**Background**

Caterers, hotels and families want to serve warm chocolate for dipping fruit. We need a countertop chocolate fountain with three tiers. It keeps melted chocolate liquid and runs it as a closed curtain from tier to tier. The user melts and thins the chocolate beforehand and pours it in.

We make small household appliances. We have press, moulding, machining, finishing and assembly shops. Outside firms supply castings, forgings, powder-metal parts, glass, ceramics, rubber, springs, motors and electrical parts.

**Goals**

- Run a charge of 600 g; hold at least 0.6 l to the rim.
- Leave at least 35 mm of open height under each tier's edge for a fruit on a stick.
- Land the lowest curtain at least 20 mm inside the bowl's rim.
- Hold the running chocolate at 38 to 48 °C, in rooms of 15 to 30 °C, for four hours.
- Pump chocolate of up to 8 Pa·s. If thicker chocolate stops the flow, the appliance must stay safe.
- One control: off, warm, and warm with flow, each told by feel.
- Everything above the bowl comes off by hand, without tools, for washing in hot water.
- Level up on a table that is 4 mm out of true across the feet.

**Constraints**

- 50,000 a year.
- At most 360 mm high and 220 mm across, leaving out the cord; at most 1.8 kg with it.
- 220 to 240 V, from an earthed type F socket; at most 120 W, since several may share one extension lead.
- Household appliance safety to IEC 60335-1, including standing on a 10° slope while running full.
- Indoor use. The base is unplugged and wiped, never rinsed; no water rating is needed. Chocolate that gets past a worn part must not reach live parts.

---

## What the chocolate asks for

600 g at about 1.25 kg/l is 0.48 l. Lifting it 200 mm, from the bowl's floor to the top rim, takes 1,250 × 9.81 × 0.2 = 2.5 kPa. The pressure is small; the hard parts are viscosity, washing and heat.

## Lifting and driving

**1. An auger in a tube.** A gear pump would manage 2.5 kPa easily, but it adds close-fitting wet parts and a passage to clean. A screw in an open tube comes apart by hand. The auger is 35 mm across with a 31 mm pitch, in a tube of 36.8 mm bore, so the gap is 0.9 mm. Posts hold the tube still, so the chocolate climbs instead of spinning. There is no top bearing: the tube guides the auger.

**2. Drive from below.** A motor on top would avoid a seal in the floor, but it puts mains parts on the piece to be washed. It also raises 285 g by about 280 mm. The tipping edge lies 47 × cos 60° + 6.8 = 30.3 mm from the axis. Chocolate that runs to the low side makes the running centre of mass act as if it were higher, at an estimated 156 mm, so the fountain tips at 11°. On the same base, a top motor raises that centre by about 37 mm and brings tipping to 9°, under the required 10°.

**3. Two gear stages.** The shaded-pole motor gives 0.016 N·m at 2,600 rpm. Two stages of 12 to 53 teeth give 19.5 to 1: 133 rpm, and 0.31 N·m before losses. I expect about 0.24 N·m at the auger, enough for roughly 10 Pa·s; both are estimates. One stage of that ratio from 12 teeth needs a 234-tooth wheel, 187 mm across at module 0.8. The housing is only 151 mm at its widest.

**4. Thrust and lift.** The shaft's shoulder passes the auger's thrust through a PTFE washer to the upper bronze bush. An E-clip and the output gear's hub stop the shaft from rising when the auger is pulled off.

## Three tiers that come apart

**5. Graded collars.** The lower dome's 39.8 mm bore slides past the tube's upper bead of 39.4 mm and rests on the lower one of 40.8 mm. The upper dome's 38.4 mm bore stops on the upper bead. The crown stands on the upper dome's collar. Nothing is locked.

**6. Three posts.** The tower foot slips over tapered posts with 0.1 mm of play at its guiding flats, so it rocks about 0.3°. Its ring stays 9.5 mm above the bowl floor and leaves the inlet open all round.

## Heat without a hot ring

**7. An aluminium spreader.** About 0.11 m² of warm surface, at 15 W/m²K and 27 K (42 °C in a 15 °C room), loses 45 W; the heater gives 68 W. Bare against 0.5 mm stainless steel, it would heat a narrow ring. A 2.5 mm die-cast plate carries heat sideways about 30 times better (2.5 × 96 against 0.5 × 15). The heater is caulked into its groove.

**8. Control and cut-outs.** A thermostat opens at 60 °C and resets at 45 °C. I estimate chocolate at 42 °C. A 121 °C fuse backs it up. A stalled motor also stops its own fan, so its winding has a 130 °C self-resetting cut-out.

## Keeping chocolate from the mains

**9. Seals, then a way out.** Silicone gaskets under the boss and posts are squeezed from 1.5 to 1.2 mm, and metal shoulders limit the squeeze. A lip seal runs on the shaft. What passes it falls into the gear case, where collars guard the motor's openings and a spout lets it drip to a drain hole in the cover. A leak past a post's gasket has no such way out yet: it drops beside live wiring, and needs a guard. A hollow silicone ring stops spills under the bowl.

**10. Earth, not double insulation.** Heater, spreader and bowl must touch metal to metal to pass heat. A second insulating barrier would block it. Bowl, bracket, shell and motor are earthed instead.

## Housing, control and feet

**11.** A steel shell is trapped between a moulded top ring and the bottom cover. Four M4 screws pull the cover up to the bracket. A fan on the motor's tail draws air through the cover and up a duct; it leaves by slots at the front.

**12.** A bought I-0-II switch with a detent gives the three states 90° apart. The same two screws hold panel, shell, holder and switch, and the knob hides them. IEC 60335-1 sets a 30 N pull for a knob with a grip. A spring ring alone may hold as little as 6 N at the worst tolerances, and a knob that comes off can choke a child and leaves only the plug to switch off with. So an M2 screw holds the knob to the spindle's tapped end, and the ring only takes up play. A dry nylon patch locks the screw's thread, because liquid locking compound can crack ABS. Under the screw's head, 30 N on 8 mm² of ABS is 3.7 N/mm², where ABS yields at about 40. Tightening presses on the same ABS, which creeps; the torque must still be worked out. The head lies 7 mm down a 4.3 mm well, out of a finger's reach.

**13.** Three M6 feet run in plain nuts. An O-ring drags on each stem and keeps the setting for the first 5 mm.

## How the pieces are made

- **Bowl, shell, domes, crown:** 304 sheet, 0.5 mm, drawn in dies that 50,000 a year supports. Drawn corners keep an inside radius of at least 1 mm, twice the sheet, and holes are pierced after drawing. The bowl's rim is curled last.
- **Tube:** sawn from stock, then expanded inside its foot.
- **Auger:** PP, moulded over a finned PP rod, because a solid 12 mm core would cool slowly and sink.
- **Other mouldings:** walls near 2 mm, with draft and cored bosses. PP for the tower foot; flame-retardant grades for cover, ring, panel and switch holder; glass-filled PA6 for the gear case.
- **Gears:** sintered steel pinion, acetal cluster, PA6 output gear, so unlike materials mesh.
- **Posts:** headed, with rolled threads. **Boss and shaft:** turned and milled 303. **Bracket:** stamped galvanised steel.
- **Bought:** motor, heater, thermostat, fuse, switch, lamp, seals, terminal block, plug and fasteners.

## Assembly, from the bowl downwards

1. Caulk the heater into the spreader and offer it to the bowl.
2. Build bushes, shaft, seal and cross pin into the boss. Fit boss and posts with their gaskets; tighten the nuts.
3. Add thermostat, fuse, bracket, output gear and its clip.
4. Build motor, pinion, fan and cluster gear into the case; screw it on.
5. Fit drip seal, top ring and the shell with its controls.
6. Wire up, clamp the cord and screw on the cover with its staked nuts.
7. Add feet and knob, and drive the knob's screw; test earth, insulation and rotation.
8. Drop on auger, tower, domes and crown.

## Check against the brief

- **Capacity:** met, about 0.70 l (0.21 l in the sloped part, the rest in the wall), less about 0.02 l for the parts standing in it. Whether 600 g fills tube and curtains and still covers the inlet isn't shown; the volume held aloft must be worked out.
- **Open height:** met; 44 mm under the crown, 48 mm under the upper dome, 45 mm from the lower dome to the rim.
- **Curtain inside the rim:** met, 24.7 mm.
- **38 to 48 °C for four hours:** to be tested, as is the motor, estimated at 90 °C.
- **8 Pa·s, and safety when stalled:** to be tested. Beyond about 10 Pa·s, or 9 at 220 V, the motor stalls and relies on its cut-out.
- **Three states by feel:** missed. The detent marks each stop, but the knob's bar lies the same way at warm and at flow, with only a 0.4 mm deep groove to tell them apart; it needs a raised pointer.
- **Washing without tools:** met; gravity alone holds the tower and auger.
- **Levelling 4 mm:** met, 5 mm with friction. The rear foot can extend about 5 mm before the panel's skid touches the table.
- **Size:** met, 324.5 mm high and 190 mm across.
- **Mass:** met by estimate, 1.57 kg with cord and wires. The pieces alone come to 1.49 kg, over my own aim of 1.3 kg.
- **Power:** met; 90 W at 230 V, about 98 W at 240 V.
- **Type F socket:** met with a CEE 7/4 plug.
- **10° slope:** to be tested; the estimate of 11° leaves little margin, and feet screwed out 5 mm make it 10.7°. The centre of mass must be confirmed first; if it is higher, the feet must stand wider.
- **IEC 60335-1 and leakage:** leakage is missed until the guard named under 9 is added; the rest is to be tested. The knob's hold on the spindle is open until the torque under 12 is set; the switch's hold on the spindle is to be tested with the same 30 N.
- **50,000 a year:** not shown; the processes suit it, but cycle times and the number of tools have yet to be summed.

Trade-offs I accept: the auger takes two shots; steep shut-offs will wear the auger and panel moulds; and the column drains when the motor stops. Not accepted is the gear case's sharp inside corner: it needs a radius, and a drop test must clear it.

design.py (build123d, millimetres) builds the pieces and their assembly, and ends with product, the parts list, where each made piece names the folder of its shop programs. Its other words: bodies: what moves as one, the first standing still; joins: how the copies of a body hold; joints: a tree, each at 0 in the pose drawn; holds_by: the pair that keeps a setting, or hand, or load; lifted: off the floor for this move; stops: copies that meet at the end of a range; couples: gears, screws, belts and cables; cables: drawn only; order: each copy with the way it comes from, and how far; show: about six seconds of the product at work; comes_out: pulls right out; yearly: how many are made in a year; spec: the ratings, loads, sizes and flows of such a product; tolerances: datums, sizes and fits that matter, by piece. Part 1 of 2:

FILE: design.py
"""Three-tier chocolate fountain, 230 V 90 W, assembled for use."""
from math import acos, atan, atan2, cos, degrees, pi, radians, sin, sqrt, tan

from build123d import *

SHEET, TRIM, WALL, DRAFT = 0.5, 0.1, 2, 1  # stainless sheet and the room for its trimmed edges; moulded walls and their draft
PILOT, CLEAR_3, CLEAR_4 = 2.15, 3.4, 4.5  # for 2.9 tapping screws, M3 and M4
UP = (Align.CENTER, Align.CENTER, Align.MIN)
DOWN = (Align.CENTER, Align.CENTER, Align.MAX)

# Levels above the table
Z_COVER, Z_SHELL, Z_PILLAR, Z_BRACKET, Z_BOWL, Z_RING, Z_TOWER = 9.5, 16, 50, 99, 121, 127.5, 125
Z_FLOOR = Z_BOWL + SHEET

# Bowl and housing. A profile is rows of (radius, height, corner radius).
BOWL = [(0, 0), (46, 0, 20), (91.5, 13.6, 14), (92.7, 31.6)]
BOWL_LEAN = degrees(atan2(BOWL[3][0] - BOWL[2][0], BOWL[3][1] - BOWL[2][1]))
CURL_R, CURL_ANGLE, RING_SPIGOT, BOWL_HOLE, POST_HOLE = 0.9, 300, 5, 16.3, 5.2
DRIP_R, DRIP_W, DRIP_H, DRIP_WALL, DRIP_SINK, RING_SHELF, RING_GAP = 69.25, 5.5, 3.6, 1, 0.35, -2.9, 0.4
SHELL_R0, SHELL_R1, SHELL_H, SHELL_HOLE = 63.4, 75.5, Z_RING - Z_SHELL, 110
SHELL = [(0, 0), (SHELL_R0, 0, 4), (SHELL_R1, SHELL_H)]
LEAN = degrees(atan((SHELL_R1 - SHELL_R0) / SHELL_H))
COVER_R0, COVER_R1, COVER_H = 56.5, 61.5, Z_SHELL - Z_COVER
PILLAR_X, PILLAR_Y, PILLAR_ROOF = 46, 8.5, 2.5
FOOT_D, FOOT_H, FOOT_CIRCLE, FLUTES = 21, 8.5, 47, 10
STEM_L, STEM_HEAD, PAD_D, PAD_T, PAD_SINK, NUT_POCKET, NUT_H = 16, 2, 16, 1.5, 0.5, 6.5, 5.2
FOOT_BOSS, FRICTION_BORE, FRICTION_CORD, FRICTION_SEAT, FRICTION_ROOM = 15.2, 5.5, 2, 9.3, 2.4
DUCT_R, DUCT_WALL, VENT_W = 22.5, 1.4, 3
STEM_ROOM = STEM_L - STEM_HEAD + 1

# Controls
Z_KNOB, Z_LAMP, LAMP_D, LAMP_HOLE = 38, 74, 10, 8.2
PANEL_TOP, PANEL_BOTTOM, PANEL_PROUD, PANEL_BACK, PANEL_CURVE = (14.5, 25), (29.5, -28.5), 3, -12, 80
SKID_W, SKID_H, NOTCH_W, SKID_POCKET = 30, 7, 7, 9
KNOB_D, KNOB_H, BAR_W, BAR_H, KNOB_BACK, MARK_R = 31, 8, 8.5, 8.5, 3.5, 18.5
PANEL_BOSS, PANEL_SEAT, BOSS_D, STEM_HOLE, HOLDER_DEPTH, HOLDER_T, PANEL_DRAW = 10, 1.6, 6.4, 11, 12, 2.5, 0.3
KNOB_STEM_D, KNOB_STEM_END, KNOB_GRIP, KNOB_TIGHT, KNOB_MOUTH, KNOB_LEAD = 9, -8, 5, 0.05, 0.1, 0.3
KNOB_RING, KNOB_RING_SEAT, KNOB_RING_BORE, KNOB_RING_T = 3, 8.5, 8, 0.7
KNOB_WEB, KNOB_WELL, SPINDLE_TAP = 2.5, 4.3, 7  # an M2 screw clamps the web on the spindle's end
SPINDLE_D, SPINDLE_FLAT, SPINDLE_TIP = 6, 1.5, 8.5  # standard 6 mm D spindle

# Tower, measured from the underside of its sockets
POST_CIRCLE, POST_D, POST_H = 37.5, 7, 20
COLLAR_D, COLLAR_FLATS, POST_THREAD, POST_PITCH, POST_TAIL = 14.4, 13, 5, 0.8, 10
SOCKET_D, SOCKET_H, SOCKET_PLAY, HUB_D, HUB_H, ARM_T = 12.5, 21, 0.6, 42.5, 15, 2.5
POST_ROOT, GUIDE_PLAY = 7.4, 0.1
TUBE_D, TUBE_WALL, TUBE_FROM, TUBE_TO, FLARE_TO, LOCK_BEAD = 38, 0.6, 6.5, 180, 8, 38.8
DIMPLE_AT, DIMPLE_R, DIMPLE_Z = 16.7, 3, 14
UPPER_BORE, LOWER_BORE, UPPER_BEAD, LOWER_BEAD, BEAD_R, LAND_D, LAND_TO = 38.4, 39.8, 39.4, 40.8, 2, 39.5, 106.5  # graded seats
NECK, LOWER_NECK, UPPER_TOP = UPPER_BORE / 2 + SHEET, LOWER_BORE / 2 + SHEET, 163.5
LOWER_DOME = [(LOWER_NECK, LAND_TO), (LOWER_NECK, 101, 1.5), (41, 97.5, 120), (67.5, 84, 12), (67.5, 74)]
UPPER_DOME = [(NECK, UPPER_TOP), (NECK, 158.5, 1.5), (35, 155.5, 85), (51.5, 146.5, 8), (51.5, 140.5)]
# Below its step, the crown's neck runs on down to the upper collar, which keeps it level
CROWN = [(NECK, UPPER_TOP + 2 * TRIM), (NECK, 174.5, 1.5), (NECK + 0.4, 175.5, 1.5), (NECK + 0.4, 181, 2), (25.5, 182.5, 4), (27, 188, 1.5), (31, 189, 4), (33.3, 199, 1.5), (35, 199)]

# Auger, right hand
AUGER_L, AUGER_D, CORE_D, PITCH, FLIGHT_ROOT, FLIGHT_TIP, TOP_TRIM = 192, 35, 12, 31, 3.6, 1.4, 10
WEB_X, SOCKET_DEPTH, FIN_ROOT, FIN_TIP, ROD_COVER, SPACER_L, SPACERS_FROM = 6.5, 12, 2.6, 1.8, 2, 4, (2, 12, 21)

# Shaft, bearing and seals
SHAFT_D, SHAFT_PLAY, SHAFT_FLAT, GROOVE_D, GROOVE_W, CLIP_T = 6, 0.05, 2.3, 4, 0.75, 0.7
Z_SHAFT, Z_CROSS_PIN, CROSS_PIN_D, SHOULDER_D, SHOULDER_T = 88.5, Z_TOWER + 3, 2, 9, 0.8
GASKET_T, GASKET_GAP, GASKET_W = 1.5, 1.2, 3
FLANGE_D, FLANGE_FLATS, FLANGE_TOP, FLANGE_EDGE = 27, 24, 3.1, 0.4
BOSS_STEP, BOSS_THREAD, BOSS_PITCH, THREAD_END, SPIGOT_D = 18, 16, 1.5, -13, 13
SEAL_D, SEAL_H, CHAMBER_D, CHAMBER_DEPTH = 12, 4, 11.2, 7.5  # seat of a 6 x 12 x 4 lip seal
BUSH_D, BUSH_TIGHT, BUSH_L, BUSH_FLANGE_D, BUSH_FLANGE, WASHER_T = 9, 0.04, 7, 11, 1.5, 0.5
Z_BUSH = Z_FLOOR + FLANGE_TOP - CHAMBER_DEPTH
Z_THRUST = Z_BUSH + BUSH_FLANGE + WASHER_T

# Two greased stages of 12 to 53 teeth: 133 rpm and 0.24 N m at the auger
MODULE, SMALL, LARGE, SHIFT, THINNING, SWELL = 0.8, 12, 53, 0.3, 0.08, 0.05  # SWELL: room for warm, damp wheels
CENTRES, RATIO = MODULE * (SMALL + LARGE) / 2 + SWELL, LARGE / SMALL
Z_CASE, Z_WHEEL, WHEEL_W, Z_OUTPUT, OUTPUT_W, Z_GEAR_CLIP = 78, 82.5, 5, 89, 6, 90.5
PIN_D, PIN_L, Z_PIN, Z_PIN_BOSS, MOTOR_SHAFT, MOTOR_HOLES, STACK = 4, 26, 75, 81, 4, 17, 20
Z_FAN, FAN_R, FAN_H, FAN_HUB, BLADES, BLADE_ARC, BLADE_SLOPE, BLADE_T = 32.5, 21, 9, 9, 4, 60, 20, 1.6
CASE_R, EAR_T, EARS = 25, 2, [(0, -30), (-29.5, 32), (29.5, 32)]
DAM_H, DRAIN_AT, DRAIN_D = 1.5, (12, 42.5), 3
BRACKET_T, BRACKET_X, LEG_W, LEG_END, BEND_R, CLINCH_HOLE = 1, 38, 30, 53, 1, 5.4
BRACKET_TOP = [(12, -37), (34.5, -25), (34.5, -LEG_W / 2), (34.5, LEG_W / 2), (34.5, 20), (36, 26), (36, 47), (29, 52)]

# Heating and wiring
PLATE_T, HEATER_R, HEATER_D, HEATER_Z, HEATER_ARC, GROOVE_DEPTH = 2.5, 50, 6.5, -5.3, 300, 9
LEG_X, LEG_Y, STAT_R, STAT_ANGLE, STAT_HOLES, FUSE_R, FUSE_D, FUSE_SCREW = 30, 17, 35, 105, 12, 24, 4.5, 5.5
CLIP_H, CLIP_SHEET, CLIP_DRAW = FUSE_D, 0.6, 0.3  # the lugs stop CLIP_DRAW short: the screws spring flange and clip down, which press thermostat and fuse on the plate
LUG_H, CAULK_ARC = CLIP_H - CLIP_DRAW, 276
EARTH_AT, SHELL_EARTH_R, SHELL_EARTH_ANGLE = (-24, 45), 49, 150
CORD_D, CORD_ANGLE, Z_CORD, GROMMET_HOLE, CLAMP_R, CLAMP_SCREWS, Z_CLAMP, CLAMP_T = 6.4, 60, 28, 10, 38, 8, 32, 3  # the clamp lies in line with the grommet
PILOT_DEPTH, CLAMP_CORE = 11, 3.2
CLAMP_CORE_H = Z_CLAMP - Z_COVER - PILOT_DEPTH - WALL
BLOCK_R, BLOCK_ANGLE, Z_BLOCK, POLE_PITCH = 38, 122, 20.5, 8

POSTS = list(PolarLocations(POST_CIRCLE, 3, 60))
FEET = list(PolarLocations(FOOT_CIRCLE, 3, 90))
PILLARS = list(GridLocations(2 * PILLAR_X, 2 * PILLAR_Y, 2, 2))
LEGS = list(GridLocations(2 * LEG_X, 2 * LEG_Y, 2, 2))
CLINCHES = [Pos(*p) for p in (*EARS, EARTH_AT)] + [Pos(0, 0, Z_PILLAR - Z_BRACKET) * p for p in PILLARS]
PANEL_BOSSES = [Pos(side * PANEL_BOSS, 0) for side in (-1, 1)]
MOTOR_BOSSES = [Pos(side * MOTOR_HOLES, 0) for side in (-1, 1)]
STAT, FUSE = Rot(0, 0, STAT_ANGLE + 90) * Pos(0, -STAT_R), Rot(0, 0, 180) * Pos(0, FUSE_R)
LUGS = [STAT * Pos(-STAT_HOLES, 0), STAT * Pos(STAT_HOLES, 0), FUSE * Pos(0, FUSE_SCREW)]
BLOCK = Rot(0, 0, BLOCK_ANGLE) * Pos(BLOCK_R, 0)
BLOCK_BOSSES = [BLOCK * Pos(side * POLE_PITCH / 2, 0) for side in (-1, 1)]
CLAMP = Rot(0, 0, CORD_ANGLE) * Pos(CLAMP_R, 0)
CLAMP_BOSSES = [CLAMP * Pos(0, side * CLAMP_SCREWS) for side in (-1, 1)]
SHELL_EARTH = Rot(0, 0, SHELL_EARTH_ANGLE) * Pos(SHELL_EARTH_R, 0)
FLIP = Rot(180, 0, 0)


def at(z):
    return Pos(0, 0, z)


def on_shell(angle, z):
    """A frame on the shell's outside: z points out of it, y up along it."""
    return Rot(0, 0, angle + 90) * Pos(0, -SHELL_R0 - (z - Z_SHELL) * tan(radians(LEAN)), z) * Rot(90 + LEAN, 0, 0)


PANEL, LAMP, GROMMET = on_shell(-90, Z_KNOB), on_shell(-90, Z_LAMP), on_shell(CORD_ANGLE, Z_CORD)


def profile(rows):
    """The line through rows, with its corners rounded."""
    with BuildLine() as line:
        Polyline([row[:2] for row in rows])
        for r, z, radius in (row for row in rows if len(row) == 3):
            fillet(line.vertices().sort_by_distance((r, z, 0))[0], radius)
    return line.wire()


def revolved(rows, arc=360):
    with BuildPart() as part:
        with BuildSketch(Plane.XZ):
            make_face(profile([*rows, rows[0][:2]]).edges())
        revolve(axis=Axis.Z, revolution_arc=arc)
    return part.part


def drawn(line, side, thickness=SHEET):
    """Sheet of one thickness on that side of a line, all round the axis."""
    with BuildPart() as part:
        with BuildSketch(Plane.XZ):
            make_face(line.offset_2d(thickness, side=side).edges())
        revolve(axis=Axis.Z)
    return part.part


def peg(d, height, draft=DRAFT):
    """A drafted boss or core pin from z = 0 to height, d across at its tip."""
    return revolved([(0, 0), (d / 2 + abs(height) * tan(radians(draft)), 0), (d / 2, height), (0, height)])


def boss(d, height, draft=DRAFT):
    """A peg with a rounded root, which reaches into the wall that it stands on."""
    root, sink = d / 2 + abs(height) * tan(radians(draft)), -0.5 if height > 0 else 0.5
    return revolved([(0, sink), (root + 0.7, sink), (root + 0.7, 0), (root, 0, 0.6), (d / 2, height), (0, height)])


def ring(outside, bore, z0, z1):
    return revolved([(bore / 2, z0), (outside / 2, z0), (outside / 2, z1), (bore / 2, z1)])


def filled(rows):
    """All that lies within a profile that starts on the axis."""
    return revolved([*rows, (0, rows[-1][1])])


def hexagon(flats, height):
    with BuildPart() as prism:
        with BuildSketch():
            RegularPolygon(flats / 2, 6, major_radius=False)
        extrude(amount=height)
    return prism.part


# ---------------------------------------------------------------- tower
def bead_level(dome, bead_d):
    """Where a bead must lie to touch the radius under that dome's collar."""
    (neck, _), (_, z, radius), (r2, z2, _) = dome[:3]
    centre = z + radius * tan((pi / 2 - atan2(z - z2, r2 - neck)) / 2)
    return centre - sqrt((radius + SHEET + BEAD_R) ** 2 - (neck + radius - bead_d / 2 + BEAD_R) ** 2)


def make_tube():
    # In its foot it is expanded on a mandrel: a flare and a bead lock it there, three dimples take the chocolate's drag,
    # two more beads carry the domes, and a land fills the lower dome's collar and keeps it level
    r, start = TUBE_D / 2, FLARE_TO + 0.5
    run = lambda rise: sqrt(rise * (4 * BEAD_R - rise))
    lock, lower, upper = SOCKET_H, bead_level(LOWER_DOME, LOWER_BEAD), bead_level(UPPER_DOME, UPPER_BEAD)
    bead = lambda z, d, above=TUBE_D: [(r, z - run(d / 2 - r)), (d / 2, z), (above / 2, z + run((d - above) / 2))]
    rows = [(r, start), *bead(lock, LOCK_BEAD), *bead(lower, LOWER_BEAD, LAND_D), *bead(LAND_TO, LAND_D)[1:], *bead(upper, UPPER_BEAD), (r, TUBE_TO)]
    with BuildLine() as line:
        TangentArc((r, start), (r + 0.4, TUBE_FROM), tangent=(0, -1))
        for a, b in zip(rows, rows[1:]):
            if a[0] == b[0]:
                Line(a, b)
            else:
                middle = (Vector(a) + Vector(b)) / 2
                TangentArc(a, middle, tangent=(0, 1))
                TangentArc(b, middle, tangent=(0, -1))
    with BuildPart() as tube:
        add(drawn(line.wire(), Side.RIGHT, TUBE_WALL))
        with BuildPart():
            with Locations((0, 0, DIMPLE_Z)), PolarLocations(DIMPLE_AT, 3, 60):
                Sphere(DIMPLE_R, rotation=(0, 0, 180))
            Cylinder(r - TUBE_WALL / 2, SOCKET_H, align=UP, mode=Mode.SUBTRACT)
        with Locations((0, 0, DIMPLE_Z)), PolarLocations(DIMPLE_AT, 3, 60):
            Sphere(DIMPLE_R - TUBE_WALL, rotation=(0, 0, 180), mode=Mode.SUBTRACT)
    return tube.part


def make_lower_dome():
    return drawn(profile(LOWER_DOME), Side.RIGHT)


def make_upper_dome():
    return drawn(profile(UPPER_DOME), Side.RIGHT)


def make_crown():
    return drawn(profile(CROWN), Side.LEFT)


def socket_bore():
    """Two flats follow the post's taper and keep the tower from rocking; along the arm the bore stays wide, so that the foot can swell"""
    mouth = (POST_ROOT + GUIDE_PLAY) / 2
    top = mouth - (POST_ROOT - POST_D) / 2 * SOCKET_H / POST_H
    with BuildPart() as bore:
        with BuildSketch(Plane.YZ):
            Polygon((-mouth, 0), (mouth, 0), (top, SOCKET_H), (-top, SOCKET_H), align=None)
        extrude(amount=POST_D, both=True)
        add(peg(POST_D + SOCKET_PLAY, SOCKET_H, 0.6), mode=Mode.INTERSECT)
    return bore.part


def make_tower_foot():
    with BuildPart() as foot:
        with BuildSketch(Plane.XY.offset(SOCKET_H)) as plan:
            Circle(HUB_D / 2)
            with Locations(POSTS):
                Rectangle(POST_CIRCLE / 2, ARM_T, align=(Align.MAX, Align.CENTER))
            fillet(plan.vertices().filter_by(lambda v: abs(Vector(v.X, v.Y).length - HUB_D / 2) < 0.01 and v.X < HUB_D / 2 - 0.1), 3)
        extrude(amount=-HUB_H, taper=0.8)
        with Locations(POSTS):
            add(filled([(0, 0), (SOCKET_D / 2 - 0.25, 0, 0.8), (SOCKET_D / 2 + 0.05, SOCKET_H)]))
            add(socket_bore(), mode=Mode.SUBTRACT)
        r, low = TUBE_D / 2, SOCKET_H - HUB_H  # the tube's seat, chamfered for its flare and bead
        add(filled([(0, low), (r + 0.6, low), (r - 0.04, FLARE_TO), (r + 0.12, SOCKET_H - 1.5), (r + 0.45, SOCKET_H)]), mode=Mode.SUBTRACT)
        with Locations((0, 0, SOCKET_H)), PolarLocations(DIMPLE_AT, 3, 60):  # keyways for its dimples
            add(peg(2 * DIMPLE_R, DIMPLE_Z - DIMPLE_R - SOCKET_H, 0.6), mode=Mode.SUBTRACT)
    return foot.part


def helical(section, turns):
    """A section of (radius, height) swept from +x along the auger's helix."""
    with BuildPart() as part:
        with BuildLine() as path:
            Helix(PITCH, PITCH * turns, AUGER_D / 2)
        with BuildSketch(Plane.XZ):
            Polygon(section, align=None)
        sweep(path=path.line, is_frenet=True)
    return part.part


def half_turns():
    """The places where the flight crosses the x axis."""
    return [Pos(0, 0, PITCH * (k / 2 + 0.25)) * Rot(0, 0, 180 * (k + 1)) for k in range(round(2 * AUGER_L / PITCH) + 1)]


def under_flight():
    """What lies under the middle of the flight in the quarter turn before +x."""
    return Pos(0, 0, -PITCH / 3) * Rot(0, 0, -120) * helical([(4, 0), (AUGER_D / 2 + 4, 0), (AUGER_D / 2 + 4, -14), (4, -14)], 0.4)


def auger_socket():
    """The room for the shaft and its cross pin; the slot runs out through the flight's web, so the pin's ends are free"""
    with BuildPart() as socket:
        with BuildSketch():
            Rectangle(CORE_D + 2, CROSS_PIN_D + 0.4)
        extrude(amount=Z_CROSS_PIN - Z_TOWER + 1.5, taper=DRAFT)
        add(peg(SHAFT_D + 0.15, SOCKET_DEPTH, 0.6))
    return socket.part


def make_auger(hollow=True):
    r, root, tip = AUGER_D / 2, FLIGHT_ROOT / 2, FLIGHT_TIP / 2
    with BuildPart() as web:  # fills what the core hides from the mould
        with BuildSketch(Plane.XZ):
            low = -PITCH / 4 - tip
            Polygon((0, low - 0.1), (WEB_X + 1, low + 2), (WEB_X + 1, 0), (0, 0), align=None)
        extrude(amount=r + 0.5, taper=0.6)
        with BuildSketch(Plane.XY.offset(1)):
            Polygon((0, 0), (WEB_X, 0), (WEB_X + 0.4, -r - 1), (0, -r - 1), align=None)
        extrude(amount=-PITCH / 2, mode=Mode.INTERSECT)
        add(under_flight(), mode=Mode.INTERSECT)
    with BuildPart() as blade:
        add(Pos(0, 0, -PITCH / 4) * Rot(0, 0, -90) * helical([(5, -root), (r + 1, -tip), (r + 1, tip), (5, root)], 0.5))
        add([web.part, FLIP * web.part])
    with BuildPart() as auger:
        Cylinder(CORE_D / 2, AUGER_L, align=UP)
        with Locations(half_turns()):
            add(blade.part)
        Cylinder(r, AUGER_L, align=UP, mode=Mode.INTERSECT)
        with BuildSketch(Plane.XY.offset(AUGER_L)):
            Polygon((-TOP_TRIM - 0.5, -r), (-TOP_TRIM + 0.5, r), (-AUGER_D, r), (-AUGER_D, -r), align=None)
        extrude(amount=PITCH / 3, both=True, mode=Mode.SUBTRACT)
        if hollow:
            add([auger_socket(), make_auger_rod()], mode=Mode.SUBTRACT)
    return auger.part


def make_auger_rod():
    # The core is too thick for one shot, so this finned rod of the same black PP is moulded first, and fuses with the rest
    with BuildSketch() as fin:
        Polygon((0, -FIN_ROOT / 2), (CORE_D / 2 + 0.5, -FIN_TIP / 2), (CORE_D / 2 + 0.5, FIN_TIP / 2), (0, FIN_ROOT / 2), align=None)
        Circle(CORE_D / 2, mode=Mode.INTERSECT)
    with BuildPart() as rod:
        with BuildSketch(Plane.XY.offset(SOCKET_DEPTH)):
            with PolarLocations(0, 4):
                add(fin.sketch)
            Circle(CORE_D / 2 - ROD_COVER, mode=Mode.INTERSECT)
        extrude(amount=AUGER_L - SOCKET_DEPTH - ROD_COVER)
        for quarter in (first + k for first in SPACERS_FROM for k in range(4)):  # between the turns, spacers centre it in the second mould
            extrude(at(PITCH * quarter / 4 - SPACER_L / 2) * Rot(0, 0, 90 * (quarter - 1)) * fin.sketch, SPACER_L, dir=(0, 0, 1))
    return rod.part


# ---------------------------------------------------------------- bowl and housing
def bowl_outside():
    return filled(BOWL)


def make_bowl(rows=BOWL, curled=True):
    with BuildPart() as bowl:
        add(drawn(profile(rows), Side.LEFT))
        if curled:  # the rim is rolled out and under, until its cut edge faces the wall
            with BuildSketch(Plane.XZ):
                with BuildLine():
                    CenterArc(Vector(BOWL[-1]) + Vector(CURL_R, 0).rotate(Axis.Z, -BOWL_LEAN), CURL_R + SHEET / 2, 180 - BOWL_LEAN, -CURL_ANGLE)
                trace(line_width=SHEET)
            revolve(axis=Axis.Z)
        Hole(BOWL_HOLE / 2)
        with Locations(POSTS):
            Hole(POST_HOLE / 2)
    return bowl.part


COLLAR_TOP = Z_TOWER - Z_FLOOR


def post_outline(tail_d=POST_THREAD):
    return [(0, -POST_TAIL), (1.8, -POST_TAIL), (tail_d / 2, 0.7 - POST_TAIL), (tail_d / 2, 0), (POST_D / 2, 0), (POST_D / 2, GASKET_GAP),
            (COLLAR_D / 2, GASKET_GAP), (COLLAR_D / 2, COLLAR_TOP, 0.5), (POST_ROOT / 2, COLLAR_TOP, 0.2), (POST_D / 2, COLLAR_TOP + POST_H, 0.8), (0, COLLAR_TOP + POST_H)]

def make_post(tail_d=POST_THREAD):
    with BuildPart() as post:
        add(revolved(post_outline(tail_d)))
        add(at(-POST_TAIL) * hexagon(COLLAR_FLATS, 50), mode=Mode.INTERSECT)  # for the spanner that holds it
    return post.part


def gasket(bore):
    return ring(bore + 2 * GASKET_W, bore, 0, GASKET_T)


def make_post_gasket():
    return gasket(POST_D + 0.2)


def make_boss_gasket():
    return gasket(BOSS_STEP + 0.4)

def make_top_ring():
    # The drip seal on its shelf is squeezed by a quarter; it keeps spills out, and the shell tight within RING_GAP of its height
    inner, wall, shelf = SHELL_R1 - SHEET - 0.2, DRIP_R + DRIP_W / 2, DRIP_R - DRIP_W / 2 - 0.5
    with BuildPart() as top:
        add(revolved([(shelf - 0.1, -RING_SPIGOT), (inner - 0.6, -RING_SPIGOT), (inner, 0), (SHELL_R1 + 0.2, 0), (SHELL_R1 + 0.1, 4),
                      (wall + 0.4, 4), (wall, RING_SHELF, 1), (shelf, RING_SHELF)]))
        add(Pos(0, 0, Z_BOWL - Z_RING - RING_GAP) * bowl_outside(), mode=Mode.SUBTRACT)
    return top.part


def shell_opening():
    """The hole in the shell's bottom, with a tongue for the earth screw, and four that key it to the cover's bosses"""
    with BuildSketch() as opening:
        Circle(SHELL_HOLE / 2)
        with Locations(SHELL_EARTH * Pos(5, 0)):
            SlotOverall(22, 12, mode=Mode.SUBTRACT)
        with Locations([FEET[k] * Pos(0, side * 9) for k, side in ((0, -1), (0, 1), (1, 1), (2, -1))]):
            RectangleRounded(20, 10, 2, align=(Align.MIN, Align.CENTER), mode=Mode.SUBTRACT)
        with Locations(FEET):
            Circle(FOOT_BOSS / 2 + 0.3)
    return opening.sketch


def shell_holes():
    """The frame and diameter of each hole in the shell's wall."""
    holes = [(PANEL, STEM_HOLE), *((PANEL * p, BOSS_D + 0.4) for p in PANEL_BOSSES), (LAMP, LAMP_HOLE), (GROMMET, GROMMET_HOLE)]
    return [(Pos(0, 0, -Z_SHELL) * place, d) for place, d in holes]


def make_shell():
    with BuildPart() as shell:
        add(drawn(profile(SHELL), Side.LEFT))
        split(bisect_by=Plane.XY.offset(SHELL_H - TRIM), keep=Keep.BOTTOM)
        extrude(shell_opening(), SHEET, mode=Mode.SUBTRACT)
        for place, d in [*shell_holes(), (SHELL_EARTH, CLEAR_4)]:
            with Locations(place):
                Cylinder(d / 2, 10, mode=Mode.SUBTRACT)
    return shell.part


def make_cover(staked=True):
    pillar, clamp, block, duct = (z - Z_COVER for z in (Z_PILLAR, Z_CLAMP, Z_BLOCK, Z_FAN + FAN_H / 2))
    with BuildPart() as cover:
        add(revolved([(0, 0), (COVER_R0, 0, 4), (COVER_R1, COVER_H), (COVER_R1 - 2.5, COVER_H), (COVER_R0 - 0.8, WALL, 1), (0, WALL)]))
        with BuildSketch(Plane.XY.offset(1)):  # inside and underside
            with GridLocations(2 * PILLAR_X, 0, 2, 1):
                Rectangle(2.2, PILLAR_Y)
        extrude(amount=pillar - 3, taper=0.6)
        with Locations(PILLARS):
            add(at(WALL) * boss(12.8, pillar - WALL, 0.7))
            add(peg(9.4, pillar - PILLAR_ROOF, 0.7), mode=Mode.SUBTRACT)
            Hole(CLEAR_4 / 2)
        with Locations(FEET):  # these bosses centre and key the shell, and their caps part the feet's stems from the wiring
            add([at(1) * peg(FOOT_BOSS, NUT_POCKET + 3.4), at(1) * peg(10.4, STEM_ROOM + 1)])
            with BuildSketch(*[Plane(foot) for foot in FEET]):
                RegularPolygon(5.1, 6, major_radius=False)  # for an M6 nut, 10 across its flats
            extrude(amount=NUT_POCKET, taper=0.6, mode=Mode.SUBTRACT)
            add([peg(FRICTION_SEAT, NUT_POCKET + FRICTION_ROOM), peg(6.6, STEM_ROOM)], mode=Mode.SUBTRACT)
            if staked:  # a hot punch sinks the pocket's mouth and turns it in over the nut
                add(ring(12.4, 8.8, 0, NUT_POCKET - NUT_H))
                Cylinder(8, 0.3, align=UP, mode=Mode.SUBTRACT)
        with BuildSketch(Plane(CLAMP)):  # the cord's saddle
            Rectangle(2.2, 2 * CLAMP_SCREWS)
        extrude(amount=clamp - 0.8 * CORD_D, taper=DRAFT)
        with BuildSketch(Plane(CLAMP)):  # a rib to the duct takes a pull on the cord
            Rectangle(CLAMP_R - DUCT_R - DUCT_WALL / 2, 1.8, align=(Align.MAX, Align.CENTER))
        extrude(amount=clamp - 1.2 * CORD_D, taper=DRAFT)
        for place, height in [*((p, clamp) for p in CLAMP_BOSSES), *((p, block) for p in BLOCK_BOSSES)]:
            add(place * at(WALL) * boss(BOSS_D - 0.4, height - WALL))
            add(place * at(height) * peg(PILOT, -min(PILOT_DEPTH, height - WALL), 0.6), mode=Mode.SUBTRACT)
        with Locations(CLAMP_BOSSES):  # these tall bosses are cored from below
            add(peg(CLAMP_CORE, CLAMP_CORE_H), mode=Mode.SUBTRACT)
        # The duct leads the fan's air up to the motor, and keeps the wires out of the fan
        add(revolved([(DUCT_R - 0.3, 1), (DUCT_R + DUCT_WALL + 0.3, 1), (DUCT_R + DUCT_WALL, duct), (DUCT_R, duct)]))
        with BuildSketch():  # air comes in within the duct and leaves at the front
            with PolarLocations(15, 14):
                SlotOverall(12, VENT_W)
            with PolarLocations(39, 8, 235, 80):
                SlotOverall(22, VENT_W)
            with Locations(DRAIN_AT):
                Circle(DRAIN_D / 2)
        extrude(amount=WALL, mode=Mode.SUBTRACT)
    return cover.part


def make_foot():
    with BuildPart() as foot:
        with BuildSketch():
            Circle(FOOT_D / 2)
            with PolarLocations(FOOT_D / 2 + 1.7, FLUTES, 180 / FLUTES):
                Circle(2.5, mode=Mode.SUBTRACT)
        extrude(amount=-FOOT_H, taper=DRAFT)
        add(revolved([(6.9, 0), (8.5, 0), (8.3, WALL - FOOT_H), (7.1, WALL - FOOT_H)]), mode=Mode.SUBTRACT)
        with Locations((0, 0, -FOOT_H)):
            Cylinder(PAD_D / 2 + 0.2, PAD_SINK, align=UP, mode=Mode.SUBTRACT)
        add(Pos(0, 0, -STEM_HEAD) * FLIP * make_foot_stem(), mode=Mode.SUBTRACT)
    return foot.part


# ---------------------------------------------------------------- controls
def housing():
    """The housing's outside, in the panel's frame."""
    with BuildPart() as outside:
        add(Pos(0, 0, Z_SHELL) * filled(SHELL))
        Cylinder(COVER_R1 + 0.3, 2 * Z_KNOB - 20)
    return PANEL.inverse() * outside.part


def panel_front(proud):
    return Solid.make_cylinder(PANEL_CURVE, 100, Plane((0, -50, proud - PANEL_CURVE), x_dir=(1, 0, 0), z_dir=(0, 1, 0)))


def panel_outline(inset=0):
    (x1, y1), (x0, y0) = PANEL_TOP, PANEL_BOTTOM
    with BuildSketch() as outline:
        Polygon((-x0, y0), (x0, y0), (x1, y1), (-x1, y1), align=None)
        fillet(outline.vertices().group_by(Axis.Y)[-1], 4)
        if inset:
            offset(amount=-inset)
    return outline.sketch


def panel_block():
    """The panel's outline with the notched skid under it, drafted from behind."""
    y0 = PANEL_BOTTOM[1]
    with BuildPart() as block:
        with BuildSketch(Plane.XY.offset(PANEL_BACK)) as face:
            add(panel_outline())
            Polygon((-SKID_W / 2, y0), (1.5 - SKID_W / 2, y0 - SKID_H), (SKID_W / 2 - 1.5, y0 - SKID_H), (SKID_W / 2, y0), align=None)
            fillet(face.vertices().group_by(Axis.Y)[0], 2)
            with Locations((0, y0 - SKID_H)):
                Rectangle(NOTCH_W, 5, mode=Mode.SUBTRACT)
        extrude(amount=PANEL_PROUD + 1 - PANEL_BACK, taper=DRAFT)
    return block.part


def make_panel():
    y0 = PANEL_BOTTOM[1]
    with BuildPart() as panel:
        add(panel_block())
        add(panel_front(PANEL_PROUD), mode=Mode.INTERSECT)
        fillet(panel.faces().sort_by(Axis.Z)[-1].edges().filter_by(lambda edge: edge.center().Y > y0 + 1), 1)
        with BuildPart(mode=Mode.SUBTRACT):
            with BuildSketch(Plane.XY.offset(PANEL_BACK)):
                add(panel_outline(WALL))
                with Locations((-SKID_POCKET, y0), (SKID_POCKET, y0)):
                    Rectangle(7, SKID_H - WALL, align=(Align.CENTER, Align.MAX))
            extrude(amount=PANEL_PROUD - PANEL_BACK, taper=DRAFT)
            add(panel_front(PANEL_PROUD - WALL), mode=Mode.INTERSECT)
        add(housing(), mode=Mode.SUBTRACT)
        with Locations((0, y0 - SKID_H / 2 - 0.5, PANEL_PROUD - 2.5)):
            Box(NOTCH_W + 0.6, SKID_H, 3, align=UP, mode=Mode.SUBTRACT)
        with Locations(PANEL_BOSSES):  # for two screws behind the knob; the bosses stop short of the switch holder, so that the shell is pinched
            add(at(1) * peg(BOSS_D - 0.4, PANEL_DRAW - HOLDER_DEPTH - 1))
            add(at(-HOLDER_DEPTH) * peg(CLEAR_3 - 0.2, HOLDER_DEPTH + PANEL_SEAT, 0.6), mode=Mode.SUBTRACT)
            with Locations((0, 0, PANEL_SEAT)):
                Cylinder(3, PANEL_PROUD, align=UP, mode=Mode.SUBTRACT)
        Hole(STEM_HOLE / 2)
        with BuildPart(mode=Mode.SUBTRACT):  # marks: off, heat, heat and flow
            with Locations((0, MARK_R), (-MARK_R, 0), (MARK_R - 1, 0), (MARK_R + 0.8, 0)):
                Box(0.8, 3.2, PANEL_PROUD + 1, align=UP)
            add(panel_front(PANEL_PROUD - 0.4), mode=Mode.SUBTRACT)
    return panel.part


def spindle_section(tight=0):
    with BuildSketch() as section:
        Circle((SPINDLE_D - tight) / 2)
        with Locations((0, tight / 2 - SPINDLE_FLAT)):
            Rectangle(SPINDLE_D, SPINDLE_D, align=(Align.CENTER, Align.MAX), mode=Mode.SUBTRACT)
    return section.sketch


def make_knob():
    r, under, floor = KNOB_D / 2, KNOB_H - WALL, SPINDLE_TIP - KNOB_BACK
    with BuildPart() as knob:
        add(filled([(0, 0), (r, 0), (r - 0.3, KNOB_H, 1.2), (1, KNOB_H)]))
        with BuildSketch(Plane.XY.offset(KNOB_H - 1.5)):
            RectangleRounded(BAR_W + 0.3, KNOB_D - 1.6, 2)
        extrude(amount=BAR_H + 1.5, taper=4)
        fillet(knob.faces().sort_by(Axis.Z)[-1].edges(), 1.2)
        with Locations((0, r - 5, KNOB_H + BAR_H)):  # the pointer
            Box(0.8, 4, 0.8, mode=Mode.SUBTRACT)
        add(peg(KNOB_D - 2 * WALL - 0.4, under, 2), mode=Mode.SUBTRACT)  # hollows and stem
        with Locations((0, 0, under)):
            add(peg(KNOB_STEM_D, KNOB_STEM_END + KNOB_RING - under))
            Cylinder(KNOB_RING_SEAT / 2, under - KNOB_STEM_END, align=DOWN)
        with BuildSketch(Plane.XY.offset(under)):
            with GridLocations(0, 17.6, 1, 2):
                RectangleRounded(BAR_W - 3.7, 8, 1.2)
        extrude(amount=BAR_H, taper=3, mode=Mode.SUBTRACT)
        extrude(at(floor) * spindle_section(KNOB_TIGHT), -KNOB_GRIP, mode=Mode.SUBTRACT)
        extrude(at(KNOB_STEM_END) * spindle_section(-KNOB_MOUTH), floor - KNOB_GRIP - KNOB_STEM_END, taper=0.5, mode=Mode.SUBTRACT)
        extrude(at(KNOB_STEM_END) * spindle_section(-KNOB_MOUTH - 2 * KNOB_LEAD), 1, taper=30, mode=Mode.SUBTRACT)
        with BuildSketch(Plane.XY.offset(KNOB_STEM_END)):  # slit, so that a spring ring closes the stem on the spindle
            Rectangle(KNOB_STEM_D + 2, 1.4)
        extrude(amount=-KNOB_STEM_END, taper=DRAFT, mode=Mode.SUBTRACT)
        top = KNOB_H + BAR_H  # a well hides the screw's head from fingers
        add(at(top) * peg(KNOB_WELL, floor + KNOB_WEB - top, 0.5), mode=Mode.SUBTRACT)
        Hole(1.2)
    return knob.part


def make_switch_holder():
    x = PANEL_BOSS
    with BuildPart() as holder:
        with BuildSketch(Plane.XY.offset(-HOLDER_DEPTH - HOLDER_T)):
            Rectangle(2 * x + 14, 25)
        extrude(amount=HOLDER_DEPTH + HOLDER_T, taper=DRAFT)
        with BuildSketch(Plane.XZ):
            Polygon((-x - 4.4, -HOLDER_DEPTH), (x + 4.4, -HOLDER_DEPTH), (x + 4.6, 1), (-x - 4.6, 1), align=None)
        extrude(amount=20, both=True, mode=Mode.SUBTRACT)
        add(PANEL.inverse() * Pos(0, 0, Z_SHELL) * filled([(0, 0), *((r - SHEET / cos(radians(LEAN)), z) for r, z, *_ in SHELL[1:])]), mode=Mode.INTERSECT)
        Hole(5.1)
        with Locations(PANEL_BOSSES):
            Hole(CLEAR_3 / 2)
    return holder.part


def make_cord_clamp():
    with BuildPart() as bar:
        with BuildSketch():
            SlotOverall(2 * CLAMP_SCREWS + 8, 8, rotation=90)
        extrude(amount=CLAMP_T, taper=2)
        with GridLocations(0, 2 * CLAMP_SCREWS, 1, 2):
            Hole(1.6)
    return bar.part


# ---------------------------------------------------------------- heating
LEG_TIP, LEG_TAP, LEG_CORE, GATE_W = Z_BRACKET + BRACKET_T - Z_BOWL, 8, -10, 14


def spreader_pins():
    """The cores in the legs and the holes for the posts."""
    return [leg * peg(3.4, LEG_CORE, 2.5) for leg in LEGS] + [post * peg(POST_HOLE + 0.2, -PLATE_T, 4) for post in POSTS]


def spreader_casting():
    r, half = HEATER_R, HEATER_D / 2
    with BuildPart() as spreader:
        add(revolved([(BOSS_THREAD / 2 + 0.2, 4), (BOSS_THREAD / 2 + 0.4, -PLATE_T), (r - half - 2.4, -PLATE_T, 1), (r - half - 2, -GROOVE_DEPTH),
                      (r - half - 0.2, -GROOVE_DEPTH), (r - half, HEATER_Z), (r + half, HEATER_Z), (r + half + 0.2, -GROOVE_DEPTH),
                      (r + half + 2, -GROOVE_DEPTH), (r + half + 2.4, 4)]))
        with Locations((0, r + half + 1.4, 2.5)):  # pad for the gate
            Box(GATE_W, 2.4, 3.4)
        with Locations((0, 0, HEATER_Z)):
            Torus(r, half, mode=Mode.SUBTRACT)
        add(bowl_outside(), mode=Mode.SUBTRACT)
        with BuildSketch(Plane.XY.offset(-GROOVE_DEPTH - 1)):  # the heater's ends leave the groove here
            with Locations((0, -r - 2)):
                Rectangle(r + 8, 32)
        extrude(amount=GROOVE_DEPTH + 1 - PLATE_T, taper=3, mode=Mode.SUBTRACT)
        with Locations(LEGS):
            add(revolved([(0, -1), (5.5, -1), (5.5, -PLATE_T), (4.25, -PLATE_T, 0.8), (3.75, LEG_TIP), (0, LEG_TIP)]))
        with Locations(LUGS):
            add(peg(6, -PLATE_T - LUG_H, 3))
        add(spreader_pins(), mode=Mode.SUBTRACT)
    return spreader.part


def make_spreader(staked=True):
    r, half = HEATER_R, HEATER_D / 2
    with BuildPart() as spreader:
        add(spreader_casting())
        with Locations(LEGS), Locations((0, 0, LEG_TIP)):
            Hole(1.65)
            Cylinder(2, LEG_TAP, align=UP, mode=Mode.SUBTRACT)
        with Locations(LUGS):
            Hole(1.5)
        if staked:  # a ring punch presses the heater home and caulks both lips against it, all along
            for side in (-1, 1):
                lip = lambda *rows: Rot(0, 0, 90 - CAULK_ARC / 2) * revolved([(r + side * x, HEATER_Z - depth) for x, depth in rows], CAULK_ARC)
                add(lip((half + 0.5, 0.3), (half - 0.6, 0.3), (half - 0.6, 3), (half + 0.5, 3)) - at(HEATER_Z) * Torus(r, half, mode=Mode.PRIVATE))
                add(lip((half - 1, 1.6), (half + 1.6, 3.9), (half - 1, 3.9)), mode=Mode.SUBTRACT)
    return spreader.part


# ---------------------------------------------------------------- drive
def make_bearing_boss():
    end, top, thread, spigot = Z_BRACKET - Z_FLOOR, FLANGE_TOP, BOSS_THREAD / 2, SPIGOT_D / 2
    with BuildPart() as housing:
        add(revolved([(BUSH_D / 2, end), (spigot - 0.5, end), (spigot, end + 0.5), (spigot, THREAD_END), (thread - 1, THREAD_END), (thread, THREAD_END + 1),
                      (thread, 0), (BOSS_STEP / 2, 0), (BOSS_STEP / 2, GASKET_GAP), (FLANGE_D / 2, GASKET_GAP), (FLANGE_D / 2, top - FLANGE_EDGE),
                      (FLANGE_D / 2 - FLANGE_EDGE, top), (SEAL_D / 2 + 0.3, top), (SEAL_D / 2, top - 0.6), (SEAL_D / 2, top - SEAL_H), (CHAMBER_D / 2, top - SEAL_H),
                      (CHAMBER_D / 2, top - CHAMBER_DEPTH), (BUSH_D / 2, top - CHAMBER_DEPTH)]))
        add(at(end) * hexagon(FLANGE_FLATS, 50), mode=Mode.INTERSECT)  # for the spanner that holds it
    return housing.part


def make_bush():
    with BuildPart() as bush:
        Cylinder(BUSH_FLANGE_D / 2, BUSH_FLANGE, align=UP)
        Cylinder((BUSH_D + BUSH_TIGHT) / 2, BUSH_L, align=DOWN)
        Hole(SHAFT_D / 2)
    return bush.part


SHAFT_L = Z_TOWER + SOCKET_DEPTH - Z_SHAFT
GROOVE, SHOULDER = Z_GEAR_CLIP - GROOVE_W - Z_SHAFT, Z_THRUST - Z_SHAFT  # the groove is for DIN 6799 4
Z_HUB_TOP = Z_BRACKET - BUSH_FLANGE - 0.5
FLAT_L = Z_HUB_TOP - Z_SHAFT


def make_drive_shaft():
    with BuildPart() as shaft:
        Cylinder((SHAFT_D - SHAFT_PLAY) / 2, SHAFT_L, align=UP)
        chamfer(shaft.edges().filter_by(GeomType.CIRCLE), 0.5)
        with Locations((0, 0, SHOULDER)):  # takes the auger's thrust
            Cylinder(SHOULDER_D / 2, SHOULDER_T, align=UP)
        add(ring(SHAFT_D + 1, GROOVE_D, GROOVE, GROOVE + GROOVE_W), mode=Mode.SUBTRACT)
        with PolarLocations(SHAFT_FLAT, 2):
            Box(SHAFT_D, SHAFT_D, FLAT_L, align=(Align.MIN, Align.CENTER, Align.MIN), mode=Mode.SUBTRACT)
        with Locations(Pos(0, 0, Z_CROSS_PIN - Z_SHAFT) * Rot(0, 90, 0)):
            Cylinder(CROSS_PIN_D / 2, SHAFT_D + 1, mode=Mode.SUBTRACT)
    return shaft.part


def teeth(count, turn):
    """Involute teeth of 20 degrees, one of them at the angle turn."""
    shift, pitch, alpha = SHIFT if count == SMALL else -SHIFT, MODULE * count / 2, radians(20)
    base, root, tip = pitch * cos(alpha), pitch + MODULE * (shift - 1.25), pitch + MODULE * (shift + 1)
    involute = lambda a: tan(a) - a
    half = lambda r: degrees((MODULE * (pi / 2 + 2 * shift * tan(alpha)) - THINNING) / (2 * pitch) + involute(alpha) - involute(acos(min(base / r, 1))))
    at = lambda r, angle: Vector(r, 0).rotate(Axis.Z, angle)
    start, step = max(base, root), 360 / count
    radii = [start + (tip - start) * k / 4 for k in range(5)]
    with BuildLine() as tooth:
        for side in (-1, 1):
            Spline([at(r, side * half(r)) for r in radii])
            if root < base:
                Line(at(root, side * half(base)), at(base, side * half(base)))
        CenterArc((0, 0), tip, -half(tip), 2 * half(tip))
        CenterArc((0, 0), root, half(start), step - 2 * half(start))
    return Face(Wire([edge.rotate(Axis.Z, turn + k * step) for k in range(count) for edge in tooth.edges()]))


def make_pinion():
    with BuildPart() as pinion:
        extrude(teeth(SMALL, 90), WHEEL_W + 0.5, dir=(0, 0, 1))
        Hole(MOTOR_SHAFT / 2)
    return pinion.part


def wheel(width, turn):
    """A toothed rim under a web."""
    with BuildPart() as part:
        extrude(teeth(LARGE, turn + 180 / LARGE), width, dir=(0, 0, 1))
        add(peg(MODULE * LARGE - 6.5, width - WALL, 3), mode=Mode.SUBTRACT)
    return part.part


CLUSTER_ENDS, CLUSTER_BORE = (Z_PIN_BOSS - Z_WHEEL, Z_BRACKET - 0.4 - Z_WHEEL), PIN_D + 0.1

def make_cluster_gear(reamed=True):
    with BuildPart() as gear:
        add(wheel(WHEEL_W, -90))
        extrude(Pos(0, 0, WHEEL_W) * teeth(SMALL, -90), OUTPUT_W + 2, dir=(0, 0, 1))
        with Locations((0, 0, WHEEL_W)):
            add([peg(7.2, end - WHEEL_W) for end in CLUSTER_ENDS])
        add(at(CLUSTER_ENDS[0]) * peg(PIN_D - 0.6, CLUSTER_ENDS[1] - CLUSTER_ENDS[0], 0.6), mode=Mode.SUBTRACT)
        if reamed:
            Hole(CLUSTER_BORE / 2)
    return gear.part

def make_output_gear():
    with BuildPart() as gear:
        add(wheel(OUTPUT_W, 90))
        with Locations((0, 0, OUTPUT_W - WALL)):
            add(peg(10, Z_GEAR_CLIP - Z_OUTPUT - OUTPUT_W + WALL))
            add(peg(10, Z_HUB_TOP - Z_OUTPUT - OUTPUT_W + WALL))
        with BuildSketch():
            Circle(SHAFT_D / 2 + 0.04)
            with PolarLocations(SHAFT_FLAT + 0.05, 2):
                Rectangle(SHAFT_D, SHAFT_D, align=(Align.MIN, Align.CENTER), mode=Mode.SUBTRACT)
        extrude(amount=FLAT_L, mode=Mode.SUBTRACT)
    return gear.part


def case_plan(radius):
    with BuildSketch() as plan:
        with Locations((0, CENTRES / 2)):
            SlotCenterToCenter(CENTRES, 2 * radius, rotation=90)
    return plan.sketch


def make_gear_case():
    height = Z_BRACKET - Z_CASE
    with BuildPart() as case:
        extrude(Pos(0, 0, height) * case_plan(CASE_R), -height, taper=DRAFT)
        with BuildSketch(Plane.XY.offset(height)):
            for x, y in EARS:
                SlotCenterPoint((x / 2, (y + CENTRES * (y > 0)) / 2), (x, y), 10)
        extrude(amount=-EAR_T, taper=DRAFT)
        extrude(Pos(0, 0, height) * case_plan(CASE_R - WALL), WALL - height, taper=DRAFT, mode=Mode.SUBTRACT)
        with Locations((0, CENTRES, 0)):
            add([peg(8, Z_PIN_BOSS - Z_CASE), peg(8, Z_PIN - 1.5 - Z_CASE)])
            with Locations((0, 0, Z_PIN - Z_CASE)):
                Cylinder(PIN_D / 2, PIN_L, align=UP, mode=Mode.SUBTRACT)
        # What leaks past the lip seal is flung off by the output gear; collars keep it from the motor, and a spout lets it out behind the coil
        add(peg(15.8, WALL + DAM_H))
        Hole(6.6)  # centres the motor's bearing
        with Locations(MOTOR_BOSSES):
            add(peg(7.4, WALL + DAM_H))
            Hole(CLEAR_3 / 2)
        with Locations(DRAIN_AT):
            add(peg(DRAIN_D + 2.6, -3))
            Hole(DRAIN_D / 2)
        with Locations(EARS):
            Hole(CLEAR_4 / 2)
    return case.part


def make_bracket():
    drop, x, t = Z_PILLAR - Z_BRACKET, BRACKET_X, BRACKET_T
    with BuildPart() as bracket:
        with BuildSketch(Plane.XZ):
            make_face(profile([(-LEG_END, drop), (t - x, drop, BEND_R + t), (t - x, 0, BEND_R), (x - t, 0, BEND_R), (x - t, drop, BEND_R + t), (LEG_END, drop)])
                      .offset_2d(t, side=Side.LEFT).edges())
        extrude(amount=LEG_W / 2, both=True)
        with BuildSketch() as top:
            Polygon([*BRACKET_TOP, *((-u, v) for u, v in reversed(BRACKET_TOP))], align=None)
        extrude(amount=t)
        with Locations(CLINCHES):  # for M4 self-clinching nuts
            Hole(CLINCH_HOLE / 2)
        Hole(SPIGOT_D / 2 + 0.1)
        with Locations(LEGS):
            Hole(CLEAR_4 / 2)
        with Locations((0, CENTRES)):
            Hole(PIN_D / 2 + 0.05)
    return bracket.part


def blade_edges(reach):
    """Points on the low and the high edge of each blade, in turn."""
    x, y = reach * cos(radians(BLADE_ARC / 2)), reach * sin(radians(BLADE_ARC / 2))
    return [Vector(x, side * y, side * y * tan(radians(BLADE_SLOPE))).rotate(Axis.Z, 360 * k / BLADES) for k in range(BLADES) for side in (-1, 1)]


def make_fan():
    """Right hand: it blows up, on to the motor."""
    with BuildPart() as fan:
        with PolarLocations(0, BLADES):
            add(at(-BLADE_T / 2) * Solid.extrude(Face(Wire.make_polygon([(0, 0), *blade_edges(2 * FAN_R)[:2]])), (0, 0, BLADE_T)) - Cylinder(3, FAN_H, mode=Mode.PRIVATE))
        Cylinder(FAN_R, 2 * FAN_H, mode=Mode.INTERSECT)
        add([peg(FAN_HUB, side * FAN_H / 2) for side in (-1, 1)])
        Hole(MOTOR_SHAFT / 2)
    return fan.part


# ---------------------------------------------------------------- bought parts
def make_screw(d, length):
    """Pan head: ISO 7045, or a 2.9 tapping screw."""
    head, high, point = {2: (4, 1.6, 0.24), 2.9: (5.5, 2.4, 2.3), 3: (5.6, 2.4, 0.36), 4: (8, 3.1, 0.48)}[d]
    with BuildPart() as screw:
        add(filled([(0, -length), (max(d / 2 - point, 0.3), -length), (d / 2, point - length), (d / 2, 0), (head / 2, 0), (head / 2, 0.45 * high), (0.3 * head, high)]))
        with PolarLocations(0, 2, 0, 180), Locations((0, 0, high)):
            Box(0.5 * head, 0.12 * head, high, mode=Mode.SUBTRACT)
    return screw.part


def make_nut(d, flats, height):
    with BuildPart() as nut:
        add(hexagon(flats, height))
        Hole(d / 2)
    return nut.part


def make_friction_ring():  # it drags on the foot's stem with about 0.1 N m
    with BuildPart() as o_ring:
        Torus((FRICTION_BORE + FRICTION_CORD) / 2, FRICTION_CORD / 2)
    return o_ring.part


def make_clinch_nut():
    return revolved([(2, -0.9), (CLINCH_HOLE / 2, -0.9), (CLINCH_HOLE / 2, 0), (3.95, 0), (3.95, 2), (2, 2)])


def make_spring_washer(d):
    return ring(*{3: (7, 3.2), 4: (9, 4.3), 5: (10, 5.3)}[d], 0, WASHER_T)


def make_serrated_washer():  # drawn flat
    return ring(8, 4.3, 0, WASHER_T)


def make_foot_stem():
    with BuildPart() as bolt:
        add(hexagon(10, 4))
        add(filled([(0, -STEM_L), (2.4, -STEM_L), (3, 0.6 - STEM_L), (3, 0)]))
    return bolt.part


def make_pad():
    return filled([(0, -PAD_T), (PAD_D / 2 - 1.2, -PAD_T), (PAD_D / 2, 0)])


def make_knurled_pin(d, length, *bands):
    # Each band (from, to) has a straight knurl 0.1 to 0.2 over size, drawn as it is once pressed in
    with BuildPart() as pin:
        add(filled([(0, 0), (0.4 * d, 0), (d / 2, d / 10), (d / 2, length - d / 10), (0.4 * d, length)]))
        for start, end in bands:
            with BuildSketch(Plane.XY.offset(start)):
                Circle(d / 2 + 0.04)
                with PolarLocations(d / 2 + 0.1, 4 * d):
                    Circle(0.15, mode=Mode.SUBTRACT)
            extrude(amount=end - start)
    return pin.part


def make_e_clip():
    with BuildPart() as clip:
        add(ring(9, GROOVE_D, 0, CLIP_T))
        Box(5, 3.3, 2, align=(Align.MIN, Align.CENTER, Align.CENTER), mode=Mode.SUBTRACT)
    return clip.part


def make_drip_seal():
    # Spliced from round tube of solid rubber, which takes up no liquid; drawn as it sits, pressed oval by about 150 N
    with BuildPart() as seal:
        with BuildSketch(Plane.XZ), Locations((DRIP_R, 0)):
            Ellipse(DRIP_W / 2, DRIP_H / 2)
            Ellipse(DRIP_W / 2 - DRIP_WALL, DRIP_H / 2 - DRIP_WALL, mode=Mode.SUBTRACT)
        revolve(axis=Axis.Z)
    return seal.part


def make_thrust_washer():
    return ring(10, SHAFT_D + 0.2, 0, WASHER_T)


def make_lip_seal():
    r, lip = SEAL_D / 2 + 0.1, SHAFT_D / 2 - 0.2
    return revolved([(r, 0), (r, SEAL_H), (r - 1, SEAL_H), (r - 1, 1.2), (lip + 1.2, 1.2), (lip + 1.2, 3.4), (lip, 3), (lip, 2.4), (lip + 0.5, 1.5), (lip + 0.5, 0)])


TAB = (4.8, 0.8, 8)  # push-on tab
HEATER_ENDS = [Rot(0, 0, 90 + side * HEATER_ARC / 2) * Pos(HEATER_R, side * 8, HEATER_Z - 12) for side in (1, -1)]
SWITCH_BACK = -HOLDER_DEPTH - HOLDER_T
SWITCH_TABS = [Pos(x, 15, SWITCH_BACK - depth) * Rot(-90, 0, 90) for depth in (7.5, 15) for x in (-9, 0, 9)]  # each pole: I, common, II
STAT_TABS = [Pos(x, -5, -11.4) * Rot(90, 0, 0) for x in (-4.5, 4.5)]
LAMP_TABS = [Pos(x, 0, -16) * FLIP * Rot(0, 0, 90) for x in (-2.4, 2.4)]
MOTOR_TABS = [Pos(-9, 34, z) * Rot(-90, 0, 0) for z in (-26, -16)]
MOTOR_EARTH = Pos(-23, 24, -20) * Rot(0, -90, 0)


def make_heater():
    with BuildPart() as heater:
        with BuildLine() as path:
            arc = CenterArc((0, 0, HEATER_Z), HEATER_R, 90 - HEATER_ARC / 2, HEATER_ARC)
            for end, way, tip in ((arc @ 1, arc % 1, HEATER_ENDS[0]), (arc @ 0, -(arc % 0), HEATER_ENDS[1])):
                elbow = TangentArc(end, tip.position + (0, 0, 4), tangent=way)
                Line(elbow @ 1, tip.position)
        with BuildSketch(Plane(HEATER_ENDS[0])):
            Circle(HEATER_D / 2)
        sweep(path=path.wire())
        with Locations(HEATER_ENDS):
            Box(*TAB, align=DOWN)
    return heater.part


def make_thermostat():
    with BuildPart() as stat:
        Cylinder(8, 12, align=DOWN)
        with BuildSketch(Plane.XY.offset(-CLIP_H)):
            SlotCenterToCenter(2 * STAT_HOLES, 7)
            with GridLocations(2 * STAT_HOLES, 0, 2, 1):
                Circle(CLEAR_3 / 2, mode=Mode.SUBTRACT)
        extrude(amount=-CLIP_SHEET)
        with Locations(STAT_TABS):
            Box(*TAB, align=UP)
    return stat.part


def make_fuse():
    with BuildPart() as fuse:
        Cylinder(FUSE_D / 2, 14, rotation=(0, 90, 0))
        Cylinder(1, 24, rotation=(0, 90, 0))
    return fuse.part


def make_fuse_clip():
    r, reach = FUSE_D / 2, FUSE_SCREW
    with BuildPart() as clip:
        with BuildSketch(Plane.YZ):
            make_face(profile([(reach + 3.5, -r), (-r, -r, r), (-r, r - 0.5)]).offset_2d(CLIP_SHEET, side=Side.LEFT).edges())
        extrude(amount=4, both=True)
        with Locations((0, reach)):
            Hole(CLEAR_3 / 2)
    return clip.part


def make_motor():
    """C-frame motor; its mounting face is z = 0."""
    with BuildPart() as motor:
        with Locations((0, 6, -10)):
            Box(46, 52, STACK, align=DOWN)
        with Locations((0, 22, -6)):
            Box(26, 24, STACK + 8, align=DOWN)
        with BuildSketch():
            SlotCenterToCenter(2 * MOTOR_HOLES, 9)
            Circle(9)
        extrude(amount=-STACK - 19)
        Cylinder(6.5, 1.5, align=UP)
        with Locations(*MOTOR_TABS, MOTOR_EARTH):
            Box(*TAB, align=UP)
        Hole(MOTOR_SHAFT / 2 + 0.02)
        with Locations(MOTOR_BOSSES):
            Cylinder(1.5, 8, align=DOWN, mode=Mode.SUBTRACT)
    return motor.part
